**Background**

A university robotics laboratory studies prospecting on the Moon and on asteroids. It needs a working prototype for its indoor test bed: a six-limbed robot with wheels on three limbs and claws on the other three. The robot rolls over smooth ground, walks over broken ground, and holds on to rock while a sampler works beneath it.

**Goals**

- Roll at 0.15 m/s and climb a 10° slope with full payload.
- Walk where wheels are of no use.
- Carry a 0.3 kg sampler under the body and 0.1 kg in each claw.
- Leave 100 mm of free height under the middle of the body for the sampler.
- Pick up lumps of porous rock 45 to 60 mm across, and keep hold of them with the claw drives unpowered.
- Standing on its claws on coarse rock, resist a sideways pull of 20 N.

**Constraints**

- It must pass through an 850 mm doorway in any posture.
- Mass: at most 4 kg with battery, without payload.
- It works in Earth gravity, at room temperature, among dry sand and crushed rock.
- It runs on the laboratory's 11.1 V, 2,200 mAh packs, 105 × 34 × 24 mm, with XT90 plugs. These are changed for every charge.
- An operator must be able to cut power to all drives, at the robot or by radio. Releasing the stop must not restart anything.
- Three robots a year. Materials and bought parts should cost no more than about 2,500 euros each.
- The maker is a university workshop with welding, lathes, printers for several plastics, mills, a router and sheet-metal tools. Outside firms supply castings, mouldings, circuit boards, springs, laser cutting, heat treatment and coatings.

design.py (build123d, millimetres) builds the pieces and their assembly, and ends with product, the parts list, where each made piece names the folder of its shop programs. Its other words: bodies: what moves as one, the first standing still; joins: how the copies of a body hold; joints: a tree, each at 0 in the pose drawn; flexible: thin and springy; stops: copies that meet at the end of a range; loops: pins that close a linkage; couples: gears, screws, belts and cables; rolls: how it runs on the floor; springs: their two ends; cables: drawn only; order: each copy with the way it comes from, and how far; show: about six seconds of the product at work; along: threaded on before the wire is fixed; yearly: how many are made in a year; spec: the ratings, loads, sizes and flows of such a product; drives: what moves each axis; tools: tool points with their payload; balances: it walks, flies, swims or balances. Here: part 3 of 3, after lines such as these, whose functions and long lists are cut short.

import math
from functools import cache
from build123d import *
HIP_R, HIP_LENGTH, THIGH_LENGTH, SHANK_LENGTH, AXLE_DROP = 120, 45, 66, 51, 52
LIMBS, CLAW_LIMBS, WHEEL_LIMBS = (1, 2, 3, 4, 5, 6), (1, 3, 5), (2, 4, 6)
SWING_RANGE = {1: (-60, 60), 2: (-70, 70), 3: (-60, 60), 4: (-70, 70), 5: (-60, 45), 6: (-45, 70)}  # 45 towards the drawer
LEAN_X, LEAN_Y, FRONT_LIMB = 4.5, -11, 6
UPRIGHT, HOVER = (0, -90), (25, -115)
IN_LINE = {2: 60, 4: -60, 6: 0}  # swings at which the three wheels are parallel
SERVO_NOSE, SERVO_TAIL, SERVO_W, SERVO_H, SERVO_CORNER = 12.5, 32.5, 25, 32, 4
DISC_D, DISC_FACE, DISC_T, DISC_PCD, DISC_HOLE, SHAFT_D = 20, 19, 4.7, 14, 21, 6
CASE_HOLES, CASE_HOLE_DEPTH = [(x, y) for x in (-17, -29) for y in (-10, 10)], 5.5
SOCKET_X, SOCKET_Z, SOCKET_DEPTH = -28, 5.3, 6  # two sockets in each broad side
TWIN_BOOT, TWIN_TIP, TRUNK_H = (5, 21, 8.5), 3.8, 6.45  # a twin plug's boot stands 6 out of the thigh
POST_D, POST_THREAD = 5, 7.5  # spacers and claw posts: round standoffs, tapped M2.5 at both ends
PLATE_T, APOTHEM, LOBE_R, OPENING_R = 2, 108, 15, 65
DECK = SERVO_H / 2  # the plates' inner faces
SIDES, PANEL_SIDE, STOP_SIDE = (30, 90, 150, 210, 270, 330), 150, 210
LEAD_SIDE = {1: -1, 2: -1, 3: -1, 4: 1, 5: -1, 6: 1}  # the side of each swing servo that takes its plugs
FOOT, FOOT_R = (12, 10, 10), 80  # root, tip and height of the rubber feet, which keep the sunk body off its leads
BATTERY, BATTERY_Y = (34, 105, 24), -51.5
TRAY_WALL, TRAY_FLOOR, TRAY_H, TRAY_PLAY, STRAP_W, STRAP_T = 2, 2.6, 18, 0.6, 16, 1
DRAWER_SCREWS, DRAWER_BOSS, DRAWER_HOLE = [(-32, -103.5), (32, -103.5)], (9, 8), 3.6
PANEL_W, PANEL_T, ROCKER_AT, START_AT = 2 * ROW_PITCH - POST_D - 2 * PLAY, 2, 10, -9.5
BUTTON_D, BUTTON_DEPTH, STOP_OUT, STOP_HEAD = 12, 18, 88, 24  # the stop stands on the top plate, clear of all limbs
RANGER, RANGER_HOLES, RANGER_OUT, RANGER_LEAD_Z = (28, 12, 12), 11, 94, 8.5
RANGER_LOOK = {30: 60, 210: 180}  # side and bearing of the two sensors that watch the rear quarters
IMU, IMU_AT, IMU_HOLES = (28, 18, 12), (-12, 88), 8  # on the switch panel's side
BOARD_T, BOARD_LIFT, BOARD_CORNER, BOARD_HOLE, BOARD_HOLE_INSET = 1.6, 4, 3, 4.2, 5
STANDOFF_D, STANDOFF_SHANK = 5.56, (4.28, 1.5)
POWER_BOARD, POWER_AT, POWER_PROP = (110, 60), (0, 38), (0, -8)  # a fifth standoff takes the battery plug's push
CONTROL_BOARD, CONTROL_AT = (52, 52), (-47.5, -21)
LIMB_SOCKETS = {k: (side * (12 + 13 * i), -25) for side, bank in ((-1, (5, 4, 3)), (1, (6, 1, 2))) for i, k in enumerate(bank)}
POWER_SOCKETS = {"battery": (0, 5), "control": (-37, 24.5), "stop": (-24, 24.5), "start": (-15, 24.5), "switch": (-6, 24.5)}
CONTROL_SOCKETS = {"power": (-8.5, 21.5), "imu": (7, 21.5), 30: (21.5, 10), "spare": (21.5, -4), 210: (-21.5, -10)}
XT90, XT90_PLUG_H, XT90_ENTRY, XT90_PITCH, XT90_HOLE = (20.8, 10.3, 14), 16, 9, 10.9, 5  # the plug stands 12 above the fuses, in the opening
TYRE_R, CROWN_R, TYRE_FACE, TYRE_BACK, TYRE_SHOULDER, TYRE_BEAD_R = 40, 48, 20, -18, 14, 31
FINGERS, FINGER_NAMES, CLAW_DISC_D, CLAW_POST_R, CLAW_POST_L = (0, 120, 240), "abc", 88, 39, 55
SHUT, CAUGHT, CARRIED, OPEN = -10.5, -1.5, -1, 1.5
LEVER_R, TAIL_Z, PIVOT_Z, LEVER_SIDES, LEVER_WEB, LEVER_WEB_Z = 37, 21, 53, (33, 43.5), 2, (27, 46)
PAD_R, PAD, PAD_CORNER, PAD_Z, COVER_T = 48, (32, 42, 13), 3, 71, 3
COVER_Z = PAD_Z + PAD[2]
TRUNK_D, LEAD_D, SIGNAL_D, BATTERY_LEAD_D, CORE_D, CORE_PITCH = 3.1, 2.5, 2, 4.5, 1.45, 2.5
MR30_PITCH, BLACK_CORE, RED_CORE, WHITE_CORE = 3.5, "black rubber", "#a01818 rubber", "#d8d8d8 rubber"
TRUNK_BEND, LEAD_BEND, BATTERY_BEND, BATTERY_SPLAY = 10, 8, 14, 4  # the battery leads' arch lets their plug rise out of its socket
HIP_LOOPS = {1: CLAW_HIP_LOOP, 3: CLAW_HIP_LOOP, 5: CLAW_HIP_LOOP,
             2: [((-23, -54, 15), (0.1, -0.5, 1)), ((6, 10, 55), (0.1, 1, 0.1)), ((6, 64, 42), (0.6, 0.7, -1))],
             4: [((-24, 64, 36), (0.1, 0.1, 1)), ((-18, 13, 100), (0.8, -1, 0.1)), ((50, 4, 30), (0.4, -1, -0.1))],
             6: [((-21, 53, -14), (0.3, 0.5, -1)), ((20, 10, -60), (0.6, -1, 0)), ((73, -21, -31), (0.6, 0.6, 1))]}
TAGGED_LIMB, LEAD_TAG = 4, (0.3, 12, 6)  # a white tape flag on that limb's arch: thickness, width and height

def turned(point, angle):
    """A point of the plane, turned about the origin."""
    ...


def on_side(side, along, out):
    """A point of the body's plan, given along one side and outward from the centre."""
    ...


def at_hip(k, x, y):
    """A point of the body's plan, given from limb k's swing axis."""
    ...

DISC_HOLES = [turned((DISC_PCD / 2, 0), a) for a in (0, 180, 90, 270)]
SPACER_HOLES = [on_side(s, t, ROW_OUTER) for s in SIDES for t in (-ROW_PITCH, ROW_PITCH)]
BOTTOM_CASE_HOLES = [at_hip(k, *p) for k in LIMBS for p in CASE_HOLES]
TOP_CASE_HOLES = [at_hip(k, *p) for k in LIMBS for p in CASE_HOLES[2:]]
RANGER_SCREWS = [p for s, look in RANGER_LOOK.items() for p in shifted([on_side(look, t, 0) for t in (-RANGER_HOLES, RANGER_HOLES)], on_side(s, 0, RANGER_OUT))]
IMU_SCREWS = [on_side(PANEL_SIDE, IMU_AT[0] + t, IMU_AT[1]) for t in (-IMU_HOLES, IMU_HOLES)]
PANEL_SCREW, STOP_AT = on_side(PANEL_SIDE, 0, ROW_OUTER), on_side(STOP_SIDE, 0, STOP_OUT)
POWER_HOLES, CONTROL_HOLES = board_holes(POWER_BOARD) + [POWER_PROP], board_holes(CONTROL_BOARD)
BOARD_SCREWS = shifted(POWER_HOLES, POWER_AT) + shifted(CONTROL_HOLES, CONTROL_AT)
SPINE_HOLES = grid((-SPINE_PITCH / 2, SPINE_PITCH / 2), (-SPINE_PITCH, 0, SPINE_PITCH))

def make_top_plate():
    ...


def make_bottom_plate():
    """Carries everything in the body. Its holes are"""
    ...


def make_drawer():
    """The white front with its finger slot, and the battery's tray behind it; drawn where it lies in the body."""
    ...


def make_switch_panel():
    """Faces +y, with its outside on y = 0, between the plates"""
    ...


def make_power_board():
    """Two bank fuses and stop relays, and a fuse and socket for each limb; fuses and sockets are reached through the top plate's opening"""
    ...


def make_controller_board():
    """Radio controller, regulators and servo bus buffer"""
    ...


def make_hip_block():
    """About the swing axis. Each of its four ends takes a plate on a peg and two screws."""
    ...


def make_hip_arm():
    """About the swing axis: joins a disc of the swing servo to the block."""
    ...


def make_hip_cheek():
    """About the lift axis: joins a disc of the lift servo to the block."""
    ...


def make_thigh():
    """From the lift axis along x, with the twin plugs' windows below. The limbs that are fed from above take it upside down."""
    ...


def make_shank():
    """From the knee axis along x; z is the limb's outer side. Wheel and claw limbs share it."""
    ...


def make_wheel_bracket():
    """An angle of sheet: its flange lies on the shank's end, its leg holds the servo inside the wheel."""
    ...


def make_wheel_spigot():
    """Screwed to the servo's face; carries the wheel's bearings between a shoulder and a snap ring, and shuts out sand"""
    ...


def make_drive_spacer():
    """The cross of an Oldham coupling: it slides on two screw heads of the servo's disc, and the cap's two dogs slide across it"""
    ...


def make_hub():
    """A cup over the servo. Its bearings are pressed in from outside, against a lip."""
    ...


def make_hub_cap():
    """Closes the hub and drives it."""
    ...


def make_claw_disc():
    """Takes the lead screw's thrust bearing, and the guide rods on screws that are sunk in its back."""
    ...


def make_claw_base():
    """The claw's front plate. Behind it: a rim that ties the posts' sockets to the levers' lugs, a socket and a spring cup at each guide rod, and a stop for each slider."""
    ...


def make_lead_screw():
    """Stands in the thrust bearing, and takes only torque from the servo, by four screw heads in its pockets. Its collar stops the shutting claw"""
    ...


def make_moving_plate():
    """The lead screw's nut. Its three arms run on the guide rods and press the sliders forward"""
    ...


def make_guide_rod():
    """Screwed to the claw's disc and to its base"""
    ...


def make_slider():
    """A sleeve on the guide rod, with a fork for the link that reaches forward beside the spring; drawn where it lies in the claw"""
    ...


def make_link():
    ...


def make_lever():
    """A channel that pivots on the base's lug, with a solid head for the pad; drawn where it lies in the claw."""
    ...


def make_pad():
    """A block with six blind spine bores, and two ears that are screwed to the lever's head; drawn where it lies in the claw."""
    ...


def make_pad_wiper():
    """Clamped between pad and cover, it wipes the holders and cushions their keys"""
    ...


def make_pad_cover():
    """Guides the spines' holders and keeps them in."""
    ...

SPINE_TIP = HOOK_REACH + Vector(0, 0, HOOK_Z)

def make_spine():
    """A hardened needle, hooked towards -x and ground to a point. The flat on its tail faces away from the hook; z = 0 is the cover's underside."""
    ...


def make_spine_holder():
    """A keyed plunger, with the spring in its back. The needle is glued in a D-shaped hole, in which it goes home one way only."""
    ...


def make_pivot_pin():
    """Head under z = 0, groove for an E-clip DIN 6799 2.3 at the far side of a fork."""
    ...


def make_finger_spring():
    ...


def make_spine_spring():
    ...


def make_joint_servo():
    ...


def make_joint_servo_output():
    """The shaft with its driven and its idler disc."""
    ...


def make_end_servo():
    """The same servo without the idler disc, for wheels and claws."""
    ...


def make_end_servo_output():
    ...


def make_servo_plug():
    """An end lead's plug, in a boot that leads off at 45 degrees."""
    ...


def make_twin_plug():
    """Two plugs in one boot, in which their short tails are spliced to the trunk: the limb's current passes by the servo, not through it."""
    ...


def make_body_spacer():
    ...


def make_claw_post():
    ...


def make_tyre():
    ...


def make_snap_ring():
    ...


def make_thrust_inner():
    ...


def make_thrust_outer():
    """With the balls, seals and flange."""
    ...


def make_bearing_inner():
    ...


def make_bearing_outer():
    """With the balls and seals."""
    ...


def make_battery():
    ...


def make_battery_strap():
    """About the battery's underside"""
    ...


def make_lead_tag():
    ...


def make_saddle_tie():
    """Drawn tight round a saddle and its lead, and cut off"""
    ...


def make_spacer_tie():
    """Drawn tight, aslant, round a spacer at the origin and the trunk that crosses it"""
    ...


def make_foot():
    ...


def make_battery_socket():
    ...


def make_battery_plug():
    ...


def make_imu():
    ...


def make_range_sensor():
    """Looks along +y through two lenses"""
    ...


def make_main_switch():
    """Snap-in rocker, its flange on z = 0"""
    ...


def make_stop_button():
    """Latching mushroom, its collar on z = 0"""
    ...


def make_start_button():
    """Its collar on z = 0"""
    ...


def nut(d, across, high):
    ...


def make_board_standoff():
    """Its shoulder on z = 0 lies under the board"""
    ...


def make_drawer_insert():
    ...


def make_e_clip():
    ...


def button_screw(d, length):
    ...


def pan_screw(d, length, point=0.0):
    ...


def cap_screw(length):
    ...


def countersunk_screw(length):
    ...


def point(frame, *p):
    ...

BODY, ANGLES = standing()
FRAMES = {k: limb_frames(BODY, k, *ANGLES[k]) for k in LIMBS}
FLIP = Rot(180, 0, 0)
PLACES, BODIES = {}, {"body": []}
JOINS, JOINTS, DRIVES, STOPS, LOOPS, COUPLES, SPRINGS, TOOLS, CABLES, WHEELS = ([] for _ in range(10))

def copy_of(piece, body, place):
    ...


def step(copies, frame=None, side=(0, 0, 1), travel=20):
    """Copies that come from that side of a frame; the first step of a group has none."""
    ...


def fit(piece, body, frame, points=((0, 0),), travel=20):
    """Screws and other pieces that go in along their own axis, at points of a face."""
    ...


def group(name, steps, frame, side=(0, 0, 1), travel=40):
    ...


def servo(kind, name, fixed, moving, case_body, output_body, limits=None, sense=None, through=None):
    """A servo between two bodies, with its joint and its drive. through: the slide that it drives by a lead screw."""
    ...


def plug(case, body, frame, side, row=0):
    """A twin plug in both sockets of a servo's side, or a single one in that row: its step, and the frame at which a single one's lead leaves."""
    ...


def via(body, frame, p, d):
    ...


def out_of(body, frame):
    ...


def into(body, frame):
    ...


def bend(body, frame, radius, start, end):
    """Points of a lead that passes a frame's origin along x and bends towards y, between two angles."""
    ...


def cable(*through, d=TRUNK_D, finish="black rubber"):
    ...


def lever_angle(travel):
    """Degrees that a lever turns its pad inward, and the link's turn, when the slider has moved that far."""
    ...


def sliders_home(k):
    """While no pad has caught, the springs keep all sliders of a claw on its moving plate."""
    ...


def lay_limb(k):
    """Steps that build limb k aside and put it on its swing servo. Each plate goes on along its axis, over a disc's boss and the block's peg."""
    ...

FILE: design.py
def lay_body_leads(power, control, connector, switches, imu, rangers):
    """The leads between battery, boards, swing servos, switches and sensors."""
    inside = lambda p, d: via("body", BODY, p, d)
    on_power, on_control = (lambda name: power * Pos(*POWER_SOCKETS[name])), (lambda name: control * Pos(*CONTROL_SOCKETS[name]))
    for k, socket in LIMB_SOCKETS.items():
        seat, side = FRAMES[k][0], LEAD_SIDE[k]
        start, near = Vector(*socket) + Vector(*POWER_AT), Vector(*at_hip(k, -58, side * (SERVO_W / 2 + TRUNK_H)))
        heading = (near - start).normalized()
        for pin, colour in zip((-1, 0, 1), (BLACK_CORE, RED_CORE, WHITE_CORE)):  # minus, plus and data lie side by side, and end at the plug's contacts
            lane = start + heading.cross(Vector(0, 0, math.copysign(1, heading.Y))) * pin * CORE_D
            cable(out_of("body", power * Pos(*socket) * Pos(pin * MR30_PITCH, 0, 0)), inside((start.X + pin * MR30_PITCH, start.Y, 6), (0, 0, 1)),
                  inside(tuple(lane + heading * 10.5 + Vector(0, 0, 16.5)), tuple(heading)), inside(tuple(lane + heading * 30 + Vector(0, 0, 12.5)), tuple(heading)),
                  via("body", seat, (SOCKET_X - TWIN_BOOT[0] / 2, side * (SERVO_W / 2 + CORE_D), SOCKET_Z + pin * CORE_PITCH), (1, -side * 0.3, 0)), d=CORE_D, finish=colour)
    for side, colour in ((1, RED_CORE), (-1, BLACK_CORE)):
        top = connector * Pos(side * XT90_PITCH / 2, 0, XT90_PLUG_H) * Rot(0, 0, -side * BATTERY_SPLAY)
        arch = top * Plane((0, -2 * BATTERY_BEND, 0), x_dir=(0, 0, 1), z_dir=(-1, 0, 0)).location
        cable(*bend("body", arch * FLIP, BATTERY_BEND, -90, -15), *bend("body", arch, BATTERY_BEND, 0, 180), d=BATTERY_LEAD_D, finish=colour)
    lanes = {"switch": (0.7, (-44, 68), (-1, -0.4, 0)), "start": (0.3, (-48, 61), (-1, -0.7, 0)), "stop": (-0.2, (-76, -16), (0, -1, 0))}  # side by side under the top plate
    for name, (fan, p, d) in lanes.items():
        for x in (-CORE_PITCH / 2, CORE_PITCH / 2):
            cable(out_of("body", on_power(name) * Pos(x, 0, 0)), via("body", on_power(name), (x, 0, 14), (0, 0, 1)), via("body", on_power(name), (-8, 8 * fan, 23.4 + x), (-1, fan / 2, 0)),
                  inside((*p, 13 + x), d), into("body", switches[name] * Pos(x, 0, 0)), d=CORE_D, finish=RED_CORE)
    for pin, colour in enumerate((WHITE_CORE, WHITE_CORE, WHITE_CORE, BLACK_CORE, RED_CORE), -2):
        x = pin * CORE_PITCH
        cable(out_of("body", on_power("control") * Pos(x, 0, 0)), via("body", on_power("control"), (x, 0, 10), (0, 0, 1)), inside((x - 41, 53, 8), (-0.4, -1, 0)), inside((x - 56, 11, 8), (0, -1, 0)),
              via("body", on_control("power"), (x, 0, 10), (0, 0, -1)), into("body", on_control("power") * Pos(x, 0, 0)), d=CORE_D, finish=colour)
    cable(out_of("body", on_control("imu")), inside((-40, 14, 16), (0.2, 1, 0.6)), inside((-44, 36, 25), (-0.8, 0.6, 0)), via("body", imu, (0, -IMU[1] / 2, 5), (0, 1, 0)), d=SIGNAL_D, finish="#909090 rubber")
    routes = {30: [inside((-17, -11, 13.6), (1, 0, 0)), inside((30, -11, 17), (1, 0, 0)), inside((52, 0, 17.5), (1, 1, -0.2)), inside((67, 22, 2), (0.3, 1, -0.6))],
              210: [via("body", on_control(210), (0, 0, 9), (0, 0, 1)), inside((-60, -34, 7), (1, -0.6, 0)), inside((-56, -44, -3), (-0.3, -0.6, -1))]}
    for s, place in rangers.items():
        cable(out_of("body", on_control(s)), *routes[s], via("body", place, (0, -RANGER[1] / 2, RANGER_LEAD_Z), (0, 1, 0)), d=SIGNAL_D, finish="#d0a020 rubber")

def lay_robot():
    """All steps, from the bottom plate to the battery's plug."""
    under, over, floor = BODY * Pos(0, 0, -DECK - PLATE_T) * FLIP, BODY * Pos(0, 0, DECK + PLATE_T), BODY * Pos(0, 0, -DECK)
    mirrored = lambda points: [(x, -y) for x, y in points]
    plate = copy_of("Bottom plate", "body", floor * Pos(0, 0, -PLATE_T))
    rubber_feet = [copy_of("Foot", "body", floor * Pos(*at_hip(k, FOOT_R - HIP_R, 0), -PLATE_T)) for k in LIMBS]
    JOINS.extend([foot, plate, "glue"] for foot in rubber_feet)  # they are self-adhesive
    steps = [step([plate]), step(rubber_feet, under, travel=10)]
    board_z = BOARD_LIFT + BOARD_T - DECK
    power, control = (BODY * Pos(*at, board_z) for at in (POWER_AT, CONTROL_AT))
    for k in LIMBS:
        parts = servo("Joint servo", f"swing {k}", FRAMES[k][0], FRAMES[k][1], "body", f"hip {k}", [a - ANGLES[k][0] for a in SWING_RANGE[k]])
        steps += [step(parts, BODY), plug(parts[0], "body", FRAMES[k][0], LEAD_SIDE[k])[0]]
    steps += [fit("Case screw", "body", under, mirrored(BOTTOM_CASE_HOLES), 8), fit("Body spacer", "body", floor, SPACER_HOLES), fit("Post screw", "body", under, mirrored(SPACER_HOLES), 10)]
    # Boards: each keeps its standoffs, and lifts out through the opening once the drawer and its own screws are out
    for piece, top, holes in (("Power board", power, POWER_HOLES), ("Controller board", control, CONTROL_HOLES)):
        board, feet = copy_of(piece, "body", top * Pos(0, 0, -BOARD_T)), fit("Board standoff", "body", top * Pos(0, 0, -BOARD_T) * FLIP, mirrored(holes), 5)
        JOINS.extend([foot, board, "press"] for foot in feet["put"])
        aside = [step([board]), feet]
        if top is power:
            aside.append(socket := fit("Battery socket", "body", power, [POWER_SOCKETS["battery"]]))
            JOINS.append([socket["put"][0], board, "solder"])
        steps += group(piece.lower(), aside, BODY)
    steps.append(fit("Floor screw", "body", under, mirrored(BOARD_SCREWS), 8))
    # Range sensors, switches, and the top plate with the stop button and the inertial sensor
    rangers = {s: floor * Pos(*on_side(s, 0, RANGER_OUT)) * Rot(0, 0, look - 90) for s, look in RANGER_LOOK.items()}
    steps += [step([copy_of("Range sensor", "body", place) for place in rangers.values()], BODY), fit("Case screw", "body", under, mirrored(RANGER_SCREWS), 8)]
    wall = BODY * Rot(0, 0, PANEL_SIDE - 90) * Pos(0, APOTHEM, 0)
    rocker_at, start_at = (wall * Plane((x, 0, 0), x_dir=(0, 0, 1), z_dir=(0, 1, 0)).location for x in (ROCKER_AT, START_AT))
    stop_at = over * Pos(*STOP_AT)
    panel, rocker = copy_of("Switch panel", "body", wall), fit("Main switch", "body", rocker_at)
    JOINS.append([rocker["put"][0], panel, "snap"])
    steps += [*group("panel", [step([panel]), rocker, fit("Start button", "body", start_at, travel=25), fit("Stop nut", "body", start_at * Pos(0, 0, -PANEL_T) * FLIP, travel=25)], wall, (0, 1, 0), 30),
              fit("Panel screw", "body", under, mirrored([PANEL_SCREW]), 8)]
    imu = over * Rot(0, 0, PANEL_SIDE - 90) * Pos(*IMU_AT, 0)
    steps += group("top", [step([copy_of("Top plate", "body", BODY * Pos(0, 0, DECK))]), fit("Inertial sensor", "body", imu), fit("Case screw", "body", BODY * Pos(0, 0, DECK) * FLIP, mirrored(IMU_SCREWS)),
                           fit("Stop button", "body", stop_at, travel=25), fit("Stop nut", "body", stop_at * Pos(0, 0, -PLATE_T) * FLIP, travel=25)], BODY)
    steps += [fit("Post screw", "body", over, SPACER_HOLES), fit("Case screw", "body", over, TOP_CASE_HOLES), fit("Panel screw", "body", over, [PANEL_SCREW])]
    for k in LIMBS:
        steps += lay_limb(k)
    crest, heading = HIP_LOOPS[TAGGED_LIMB][1]
    tag_at = FRAMES[TAGGED_LIMB][0] * Plane(crest, x_dir=(0, 0, 1), z_dir=heading).location
    steps.append({"put": [copy_of("Lead tag", f"hip {TAGGED_LIMB}", tag_at)], "in_place": "tied"})
    # Battery
    pack = floor * Pos(0, BATTERY_Y, TRAY_FLOOR)
    drawer, battery, strap = copy_of("Drawer", "body", BODY), fit("Battery", "body", pack, travel=30), copy_of("Battery strap", "body", pack)
    connector = power * Pos(*POWER_SOCKETS["battery"], XT90[2])
    inserts = fit("Drawer insert", "body", floor * FLIP, mirrored(DRAWER_SCREWS), 8)
    JOINS.extend([insert, drawer, "press"] for insert in inserts["put"])  # melted in
    steps += [*group("drawer", [step([drawer]), inserts, battery, {"put": [strap], "in_place": "tied"}], BODY, (0, -1, 0), 120), fit("Floor screw", "body", under, mirrored(DRAWER_SCREWS), 8),
              last := fit("Battery plug", "body", connector, travel=10)]
    # The strap closes by hook and loop, and the plug holds by its sprung contacts
    JOINS.extend([[strap, drawer, "tie"], [strap, battery["put"][0], "tie"], [last["put"][0], socket["put"][0], "press"]])
    TOOLS.append({"on": plate, "at": point(under, 0, 0, 0), "payload_kg": 0.3})
    terminals = {"switch": rocker_at * Pos(0, 0, -17) * FLIP, "start": start_at * Pos(0, 0, -BUTTON_DEPTH) * FLIP, "stop": stop_at * Pos(0, 5, 2 - BUTTON_DEPTH) * Rot(-90, 0, 0)}
    lay_body_leads(power, control, connector, terminals, imu, rangers)
    return steps


ORDER = lay_robot()

if __name__ == "__main__":
    disc_screw, shank_screw, post_screw = button_screw(3, 6), button_screw(3, 12), button_screw(2.5, 8)
    sunk_screw, hub_screw, dog_screw = countersunk_screw(6), countersunk_screw(8), cap_screw(4)
    case_screw, block_screw, small_screw = pan_screw(2, 6), pan_screw(2.9, 9.5, 2.32), pan_screw(2.2, 6.5, 1.76)
    pad_screw, shank_nut, stop_nut = pan_screw(2.2, 9.5, 1.76), nut(3, 5.5, 2.4), nut(BUTTON_D, 14, 2.5)
    assembly = Compound(children=[
        *[place * make_bottom_plate() for place in PLACES["Bottom plate"]],  # Bottom plate
        *[place * make_top_plate() for place in PLACES["Top plate"]],  # Top plate
        *[place * make_body_spacer() for place in PLACES["Body spacer"]],  # Body spacer
        *[place * make_drawer() for place in PLACES["Drawer"]],  # Drawer
        *[place * make_switch_panel() for place in PLACES["Switch panel"]],  # Switch panel
        *[place * make_power_board() for place in PLACES["Power board"]],  # Power board
        *[place * make_controller_board() for place in PLACES["Controller board"]],  # Controller board
        *[place * make_hip_block() for place in PLACES["Hip block"]],  # Hip block
        *[place * make_hip_arm() for place in PLACES["Hip arm"]],  # Hip arm
        *[place * make_hip_cheek() for place in PLACES["Hip cheek"]],  # Hip cheek
        *[place * make_thigh() for place in PLACES["Thigh"]],  # Thigh
        *[place * make_shank() for place in PLACES["Shank"]],  # Shank
        *[place * make_wheel_bracket() for place in PLACES["Wheel bracket"]],  # Wheel bracket
        *[place * make_wheel_spigot() for place in PLACES["Wheel spigot"]],  # Wheel spigot
        *[place * make_drive_spacer() for place in PLACES["Drive spacer"]],  # Drive spacer
        *[place * make_hub() for place in PLACES["Hub"]],  # Hub
        *[place * make_hub_cap() for place in PLACES["Hub cap"]],  # Hub cap
        *[place * make_tyre() for place in PLACES["Tyre"]],  # Tyre
        *[place * make_claw_disc() for place in PLACES["Claw disc"]],  # Claw disc
        *[place * make_claw_post() for place in PLACES["Claw post"]],  # Claw post
        *[place * make_claw_base() for place in PLACES["Claw base"]],  # Claw base
        *[place * make_lead_screw() for place in PLACES["Lead screw"]],  # Lead screw
        *[place * make_moving_plate() for place in PLACES["Moving plate"]],  # Moving plate
        *[place * make_guide_rod() for place in PLACES["Guide rod"]],  # Guide rod
        *[place * make_finger_spring() for place in PLACES["Finger spring"]],  # Finger spring
        *[place * make_slider() for place in PLACES["Slider"]],  # Slider
        *[place * make_link() for place in PLACES["Link"]],  # Link
        *[place * make_lever() for place in PLACES["Lever"]],  # Lever
        *[place * make_pivot_pin() for place in PLACES["Pivot pin"]],  # Pivot pin
        *[place * make_pad() for place in PLACES["Pad"]],  # Pad
        *[place * make_pad_wiper() for place in PLACES["Pad wiper"]],  # Pad wiper
        *[place * make_pad_cover() for place in PLACES["Pad cover"]],  # Pad cover
        *[place * make_spine() for place in PLACES["Spine"]],  # Spine
        *[place * make_spine_holder() for place in PLACES["Spine holder"]],  # Spine holder
        *[place * make_spine_spring() for place in PLACES["Spine spring"]],  # Spine spring
        *[place * make_joint_servo() for place in PLACES["Joint servo"]],  # Joint servo
        *[place * make_joint_servo_output() for place in PLACES["Joint servo output"]],  # Joint servo output
        *[place * make_joint_servo() for place in PLACES["Lift servo"]],  # Lift servo
        *[place * make_joint_servo_output() for place in PLACES["Lift servo output"]],  # Lift servo output
        *[place * make_end_servo() for place in PLACES["End servo"]],  # End servo
        *[place * make_end_servo_output() for place in PLACES["End servo output"]],  # End servo output
        *[place * make_servo_plug() for place in PLACES["Servo plug"]],  # Servo plug
        *[place * make_twin_plug() for place in PLACES["Twin plug"]],  # Twin plug
        *[place * make_bearing_inner() for place in PLACES["Bearing inner"]],  # Bearing inner
        *[place * make_bearing_outer() for place in PLACES["Bearing outer"]],  # Bearing outer
        *[place * make_snap_ring() for place in PLACES["Snap ring"]],  # Snap ring
        *[place * make_thrust_inner() for place in PLACES["Thrust bearing inner"]],  # Thrust bearing inner
        *[place * make_thrust_outer() for place in PLACES["Thrust bearing outer"]],  # Thrust bearing outer
        *[place * make_battery() for place in PLACES["Battery"]],  # Battery
        *[place * make_battery_strap() for place in PLACES["Battery strap"]],  # Battery strap
        *[place * make_lead_tag() for place in PLACES["Lead tag"]],  # Lead tag
        *[place * make_saddle_tie() for place in PLACES["Saddle tie"]],  # Saddle tie
        *[place * make_spacer_tie() for place in PLACES["Spacer tie"]],  # Spacer tie
        *[place * make_foot() for place in PLACES["Foot"]],  # Foot
        *[place * make_battery_socket() for place in PLACES["Battery socket"]],  # Battery socket
        *[place * make_battery_plug() for place in PLACES["Battery plug"]],  # Battery plug
        *[place * make_imu() for place in PLACES["Inertial sensor"]],  # Inertial sensor
        *[place * make_range_sensor() for place in PLACES["Range sensor"]],  # Range sensor
        *[place * make_range_sensor() for place in PLACES["Front sensor"]],  # Front sensor
        *[place * make_main_switch() for place in PLACES["Main switch"]],  # Main switch
        *[place * make_stop_button() for place in PLACES["Stop button"]],  # Stop button
        *[place * make_start_button() for place in PLACES["Start button"]],  # Start button
        *[place * stop_nut for place in PLACES["Stop nut"]],  # Stop nut
        *[place * disc_screw for place in PLACES["Disc screw"]],  # Disc screw
        *[place * disc_screw for place in PLACES["Knee screw"]],  # Knee screw
        *[place * shank_screw for place in PLACES["Shank screw"]],  # Shank screw
        *[place * shank_nut for place in PLACES["Shank nut"]],  # Shank nut
        *[place * hub_screw for place in PLACES["Hub screw"]],  # Hub screw
        *[place * hub_screw for place in PLACES["Sensor screw"]],  # Sensor screw
        *[place * dog_screw for place in PLACES["Dog screw"]],  # Dog screw
        *[place * post_screw for place in PLACES["Post screw"]],  # Post screw
        *[place * case_screw for place in PLACES["Case screw"]],  # Case screw
        *[place * case_screw for place in PLACES["Rod screw"]],  # Rod screw
        *[place * sunk_screw for place in PLACES["Sunk screw"]],  # Sunk screw
        *[place * block_screw for place in PLACES["Block screw"]],  # Block screw
        *[place * pad_screw for place in PLACES["Pad screw"]],  # Pad screw
        *[place * small_screw for place in PLACES["Cover screw"]],  # Cover screw
        *[place * small_screw for place in PLACES["Panel screw"]],  # Panel screw
        *[place * disc_screw for place in PLACES["Floor screw"]],  # Floor screw
        *[place * make_board_standoff() for place in PLACES["Board standoff"]],  # Board standoff
        *[place * make_drawer_insert() for place in PLACES["Drawer insert"]],  # Drawer insert
        *[place * make_e_clip() for place in PLACES["E-clip"]],  # E-clip
    ])


def made(name, material, finish, **more):
    return name, {"folder": name.lower().replace(" ", "_"), "material": material, "finish": finish, **more}


def thread(d, pitch, start, end, male=False):
    return {"male": male, "d": d, "pitch": pitch, "from": list(start), "to": list(end)}


def disc_threads(faces):
    return [thread(3, 0.5, (*p, s * DISC_FACE), (*p, s * (DISC_FACE - DISC_T))) for s in faces for p in DISC_HOLES]


def foot_threads(spacing):
    return [thread(2, 0.4, (x, 0, 0), (x, 0, CASE_HOLE_DEPTH)) for x in (-spacing, spacing)]


def end_threads(d, pitch, length, depth):
    return [thread(d, pitch, (0, 0, 0), (0, 0, depth)), thread(d, pitch, (0, 0, length), (0, 0, length - depth))]


def pushed_in(x, place):
    """How far level ground pushes in a spine that stands x from its pad's middle, when all shanks are upright and the moving plate is at that place."""
    turn = lever_angle(place)[0]
    tip = turned((PAD_R + x + SPINE_TIP.X - LEVER_R, COVER_Z + SPINE_TIP.Z - PIVOT_Z), turn)[1]
    return max(0, PIVOT_Z + tip - AXLE_DROP - TYRE_R) / math.cos(math.radians(turn))


def stance(wheels, claws, place):
    """Joint values for the wheel limbs' and claw limbs' swing, lift and knee, with the moving plates at that place."""
    values = {}
    for k, angles in (wheels | claws).items():
        for name, angle, now in zip(("swing", "lift", "knee"), angles, ANGLES[k]):
            values[f"{name} {k}"] = round(angle - now, 2)
    for k, angles in claws.items():
        values |= {f"claw {k}": place - CARRIED, **sliders_home(k)}
        values |= {f"spine {k}{letter}{n}": -round(pushed_in(x, place), 2) if angles[1:] == UPRIGHT else 0 for letter in FINGER_NAMES for n, (x, _) in enumerate(SPINE_HOLES, 1)}
    return values


# Standing up takes the lean out of the body: with its shanks upright it lies level, 143 above the ground. There each claw is square to the ground,
# and all 54 spines touch it, 2 to 3 pushed in.
STANDING = {k: (ANGLES[k][0], *UPRIGHT) for k in WHEEL_LIMBS}
WHEELS_UP, LINED_UP, DRIVING = ({k: (swings[k], *bend) for k in WHEEL_LIMBS} for swings, bend in (({k: ANGLES[k][0] for k in LIMBS}, HOVER), (IN_LINE, HOVER), (IN_LINE, UPRIGHT)))
CLAWS_READY, CLAWS_DOWN = ({k: (0, *bend) for k in CLAW_LIMBS} for bend in (HOVER, UPRIGHT))
CLAWS_RAISED = {k: ANGLES[k] for k in CLAW_LIMBS}
CASE_THREADS = [thread(2, 0.4, (*p, s * SERVO_H / 2), (*p, s * (SERVO_H / 2 - CASE_HOLE_DEPTH))) for s in (1, -1) for p in CASE_HOLES]
JOINT_SERVO = "serial bus servo 45 x 25 x 32, 12 V 2.7 A, 2.9 N m, 345:1, magnetic encoder, side sockets, with driven and idler disc"
LIFT_SERVO = "serial bus servo 45 x 25 x 32 in aluminium case, 12 V 4.2 A, 4.9 N m, magnetic encoder, side sockets, with driven and idler disc"
END_SERVO = "serial bus servo 45 x 25 x 32, 12 V 2.7 A, 2.9 N m, 345:1, magnetic encoder, side sockets, position or continuous rotation, one disc"
BEARING, FLANGED_BEARING = "sealed ball bearing 6705-2RS 25 x 32 x 4", "flanged ball bearing F698-2RS 8 x 19 x 6"
CABLE_TIE = "nylon cable tie 2.5 x 100"
BUTTON_THREAD = [thread(BUTTON_D, 0.75, (0, 0, 0), (0, 0, -10), True)]
WHITE, BLACK, ALUMINIUM, LAMINATE = "white plastic", "black plastic", "aluminium 6061-T6", "phenolic laminate"
HEADING = turned((1, 0), 60 * (FRONT_LIMB - 1))

product = {
    "name": "Six-limbed wheel-and-claw space mining robot",
    "yearly": 3,
    "pieces": {
        **dict([
            made("Bottom plate", LAMINATE, BLACK), made("Top plate", LAMINATE, "#55555a plastic"),
            made("Drawer", "PA12", WHITE), made("Switch panel", "PA12", WHITE), made("Power board", "FR4", "#202020 plastic"), made("Controller board", "FR4", "#203080 plastic"),
            made("Hip block", "PA12", WHITE), made("Hip arm", LAMINATE, BLACK), made("Hip cheek", LAMINATE, BLACK), made("Thigh", "PA12", WHITE), made("Shank", "PA12", WHITE),
            made("Wheel bracket", "aluminium 5052-H32", "#181818 anodised"), made("Wheel spigot", ALUMINIUM, "aluminium"), made("Drive spacer", "acetal (POM)", BLACK),
            made("Hub", "acetal (POM)", BLACK), made("Hub cap", "PA12", BLACK), made("Claw disc", LAMINATE, BLACK), made("Claw base", "PA12", BLACK),
            made("Lead screw", "PA12", BLACK), made("Moving plate", "acetal (POM)", BLACK),
            made("Guide rod", ALUMINIUM, "aluminium"), made("Finger spring", "spring steel", "steel"), made("Slider", "PA12", BLACK),
            made("Link", ALUMINIUM, "#181818 anodised"), made("Lever", "PA12", BLACK), made("Pivot pin", "stainless steel 303", "stainless steel"),
            made("Pad", "PA12", WHITE), made("Pad wiper", "felt", "white fabric"), made("Pad cover", "PA12", WHITE),
            made("Spine", "tool steel O1", "steel"), made("Spine holder", "PA12", BLACK), made("Spine spring", "spring steel", "steel"),
        ]),
        "Body spacer": {"bought": "round aluminium standoff M2.5 x 32, 5 across", "finish": "aluminium", "material": ALUMINIUM, "grams": 1.5, "threads": end_threads(2.5, 0.45, SERVO_H, POST_THREAD)},
        "Claw post": {"bought": "round aluminium standoff M2.5 x 55, 5 across", "finish": "aluminium", "material": ALUMINIUM, "grams": 2.7, "threads": end_threads(2.5, 0.45, CLAW_POST_L, POST_THREAD)},
        "Tyre": {"bought": "stretch-on rubber model tyre 80 x 38", "finish": "black rubber", "material": "rubber NR", "grams": 40},
        "Joint servo": {"bought": JOINT_SERVO, "finish": BLACK, "material": "PA6-GF30", "grams": 47, "threads": CASE_THREADS},
        "Joint servo output": {"bought": JOINT_SERVO, "finish": "#181818 anodised", "material": ALUMINIUM, "grams": 8, "threads": disc_threads((1, -1))},
        "Lift servo": {"bought": LIFT_SERVO, "finish": "#181818 anodised", "material": ALUMINIUM, "grams": 67, "threads": CASE_THREADS},
        "Lift servo output": {"bought": LIFT_SERVO, "finish": "#181818 anodised", "material": ALUMINIUM, "grams": 8, "threads": disc_threads((1, -1))},
        "End servo": {"bought": END_SERVO, "finish": BLACK, "material": "PA6-GF30", "grams": 47, "threads": CASE_THREADS},
        "End servo output": {"bought": END_SERVO, "finish": "#181818 anodised", "material": ALUMINIUM, "grams": 5, "threads": disc_threads((1,))},
        "Servo plug": {"bought": "keyed crimp plug 5264, 3 poles at 2.5 mm, 3 A, in a heat-shrink boot", "finish": BLACK, "material": "PA6", "grams": 0.5},
        "Twin plug": {"bought": "two keyed crimp plugs 5264, 3 poles at 2.5 mm, 6 A together, in a heat-shrink boot", "finish": WHITE, "material": "PA6", "grams": 1.2},
        "Bearing inner": {"bought": BEARING, "finish": "steel", "material": "bearing steel 100Cr6", "grams": 2.5},
        "Bearing outer": {"bought": BEARING, "finish": "steel", "material": "bearing steel 100Cr6", "grams": 4.5},
        "Snap ring": {"bought": "snap ring SW 25 for shafts", "finish": "blackened steel", "material": "spring steel", "grams": 1.1, "flexible": True},
        "Thrust bearing inner": {"bought": FLANGED_BEARING, "finish": "steel", "material": "bearing steel 100Cr6", "grams": 2},
        "Thrust bearing outer": {"bought": FLANGED_BEARING, "finish": "steel", "material": "bearing steel 100Cr6", "grams": 6},
        "Battery": {"bought": "lithium polymer battery pack 11.1 V 2200 mAh 45C with protection board and thermistor", "finish": "#1c1c38 plastic", "grams": 190},
        "Battery strap": {"bought": "hook-and-loop strap 16 mm", "finish": "black fabric", "material": "fabric", "grams": 2, "flexible": True},
        "Lead tag": {"bought": "white cloth tape 12 mm", "finish": "white fabric", "material": "fabric", "grams": 0.1, "flexible": True},
        "Saddle tie": {"bought": CABLE_TIE, "finish": WHITE, "material": "PA6", "grams": 0.1, "flexible": True},
        "Spacer tie": {"bought": f"black {CABLE_TIE}", "finish": BLACK, "material": "PA6", "grams": 0.15, "flexible": True},
        "Foot": {"bought": "FOOT 12x10", "finish": "black rubber"},
        "Battery socket": {"bought": "XT90 board connector, 45 A, 90 A peak", "finish": "#e0a818 plastic", "grams": 7},
        "Battery plug": {"bought": "XT90 cable plug, 45 A, 90 A peak", "finish": "#e0a818 plastic", "grams": 8},
        "Inertial sensor": {"bought": "9-axis inertial sensor module in a case, 5 V 0.1 W, serial", "finish": BLACK, "grams": 9, "threads": foot_threads(IMU_HOLES)},
        "Range sensor": {"bought": "time-of-flight range sensor module, 5 V 0.35 W, I2C with enable pin", "finish": BLACK, "grams": 5, "threads": foot_threads(RANGER_HOLES)},
        "Front sensor": {"bought": "time-of-flight range sensor module for the serial servo bus, 6 to 14 V 0.4 W", "finish": "#707070 plastic", "grams": 5, "threads": foot_threads(RANGER_HOLES)},
        "Main switch": {"bought": "snap-in rocker switch 19 x 13, 12 V 10 A", "finish": BLACK, "grams": 4},
        "Stop button": {"bought": "latching emergency stop button 12 mm, normally closed, 24 V 2 A", "finish": "red plastic", "grams": 10, "threads": BUTTON_THREAD},
        "Start button": {"bought": "momentary push button 12 mm, normally open, 24 V 2 A", "finish": "green plastic", "grams": 5, "threads": BUTTON_THREAD},
        "Stop nut": {"bought": "panel nut M12x0.75, 14 across flats", "finish": "steel", "material": "brass C360", "grams": 1, "threads": [thread(BUTTON_D, 0.75, (0, 0, 0), (0, 0, 2.5))]},
        # Screws into discs, posts and nuts go in with medium threadlocker, which no join lists
        "Disc screw": {"bought": "ISO7380 M3x6", "finish": "stainless steel"}, "Knee screw": {"bought": "ISO7380 M3x6", "finish": "blackened steel"},
        "Shank screw": {"bought": "ISO7380 M3x12", "finish": "blackened steel"}, "Shank nut": {"bought": "ISO4032 M3", "finish": "blackened steel"},
        "Hub screw": {"bought": "ISO10642 M2x8", "finish": "blackened steel"}, "Dog screw": {"bought": "ISO4762 M3x4"}, "Post screw": {"bought": "ISO7380 M2.5x8", "finish": "stainless steel"},
        "Case screw": {"bought": "ISO7045 M2x6"}, "Rod screw": {"bought": "ISO7045 M2x6", "finish": "stainless steel"}, "Sunk screw": {"bought": "ISO10642 M2x6", "finish": "stainless steel"},
        "Block screw": {"bought": "TAPPING 2.9x9.5"}, "Cover screw": {"bought": "TAPPING 2.2x6.5", "finish": "blackened steel"}, "Panel screw": {"bought": "TAPPING 2.2x6.5"},
        "Pad screw": {"bought": "TAPPING 2.2x9.5", "finish": "blackened steel"}, "Floor screw": {"bought": "ISO7380 M3x6"}, "Sensor screw": {"bought": "ISO10642 M2x8"}, "Drawer insert": {"bought": "INSERT M3x4"},
        "Board standoff": {"bought": "knurled broaching standoff KFE-M3-4 for circuit boards", "finish": "zinc steel", "material": "mild steel S235", "grams": 0.6, "threads": [thread(3, 0.5, (0, 0, BOARD_LIFT), (0, 0, -STANDOFF_SHANK[1]))]},
        "E-clip": {"bought": "DIN6799 2.3", "finish": "zinc steel"},
    },
    "bodies": BODIES, "joins": JOINS, "joints": JOINTS, "drives": DRIVES, "stops": STOPS, "loops": LOOPS, "couples": COUPLES, "springs": SPRINGS, "tools": TOOLS,
    "balances": True,  # as a walker: it lifts its wheels and its claws in turn, and sinks without power; it always stands on three limbs or more
    "rolls": {"along": [*HEADING, 0], "wheels": WHEELS},
    # Rails, at the pack's 11.1 V. All 24 servos draw 25 A at rated torque, and 68 A for a moment if all stall.
    #   Battery, 99 A at most: XT90 and 12 AWG leads to the power board.
    #   Logic, 2 A resettable fuse: through the main switch to the controller board, which makes 5 V 1 A and 3.3 V 0.8 A.
    #   Servos, in two banks of three limbs: a 30 A fuse and a 35 A relay each, for 12 A rated and 34 A stalled.
    #   Each limb, 4 A rated and 11.4 A stalled: a 10 A fuse, which opens from 13.5 A, a 15 A MR30 socket and an 18 AWG trunk (plus, minus, data).
    #   The trunk is spliced through the twin plugs (6 A) of swing, lift and knee servo. These bear their own servo's stall current, 3.9 A at most,
    #   and at the knee 5 A with the end servo's, whose lead has single plugs (3 A for 2.5 A).
    # Stop: the relays' coils hold themselves through the stop button and a transistor of the controller. Pressing the stop, a stop by radio or a
    # lost link drops them, and only the start button pulls them in again. The controller senses this, and moves nothing until the operator orders it.
    # Every servo holds its own driver, absolute encoder and overload cut-out. There are no brakes or fans, so the body sinks when stopped.
    # The inertial sensor (serial) and the two rear range sensors (I2C, each with its own enable line for addressing) have a 5 V lead from the controller board.
    # The front sensor takes 40 mA from the front limb's trunk, and answers on the servo bus.
    "cables": CABLES,
    "order": ORDER,
    "show": [
        {"move": stance(STANDING, CLAWS_READY, OPEN), "seconds": 1.3},
        {"move": stance(STANDING, CLAWS_DOWN, OPEN), "seconds": 0.5},
        {"move": stance(STANDING, CLAWS_DOWN, CAUGHT), "seconds": 0.6},
        {"move": stance(WHEELS_UP, CLAWS_DOWN, CAUGHT), "seconds": 0.5},
        {"move": stance(LINED_UP, CLAWS_DOWN, CAUGHT), "seconds": 0.4},
        {"move": stance(DRIVING, CLAWS_DOWN, OPEN), "seconds": 0.7},
        {"move": stance(DRIVING, CLAWS_READY, OPEN), "seconds": 0.4},
        {"move": stance(DRIVING, CLAWS_RAISED, SHUT), "seconds": 0.8},
        {"move": {"roll": 200}, "seconds": 1.2},
    ],
    "spec": {"grams": 3200, "volts": 11.1},
}
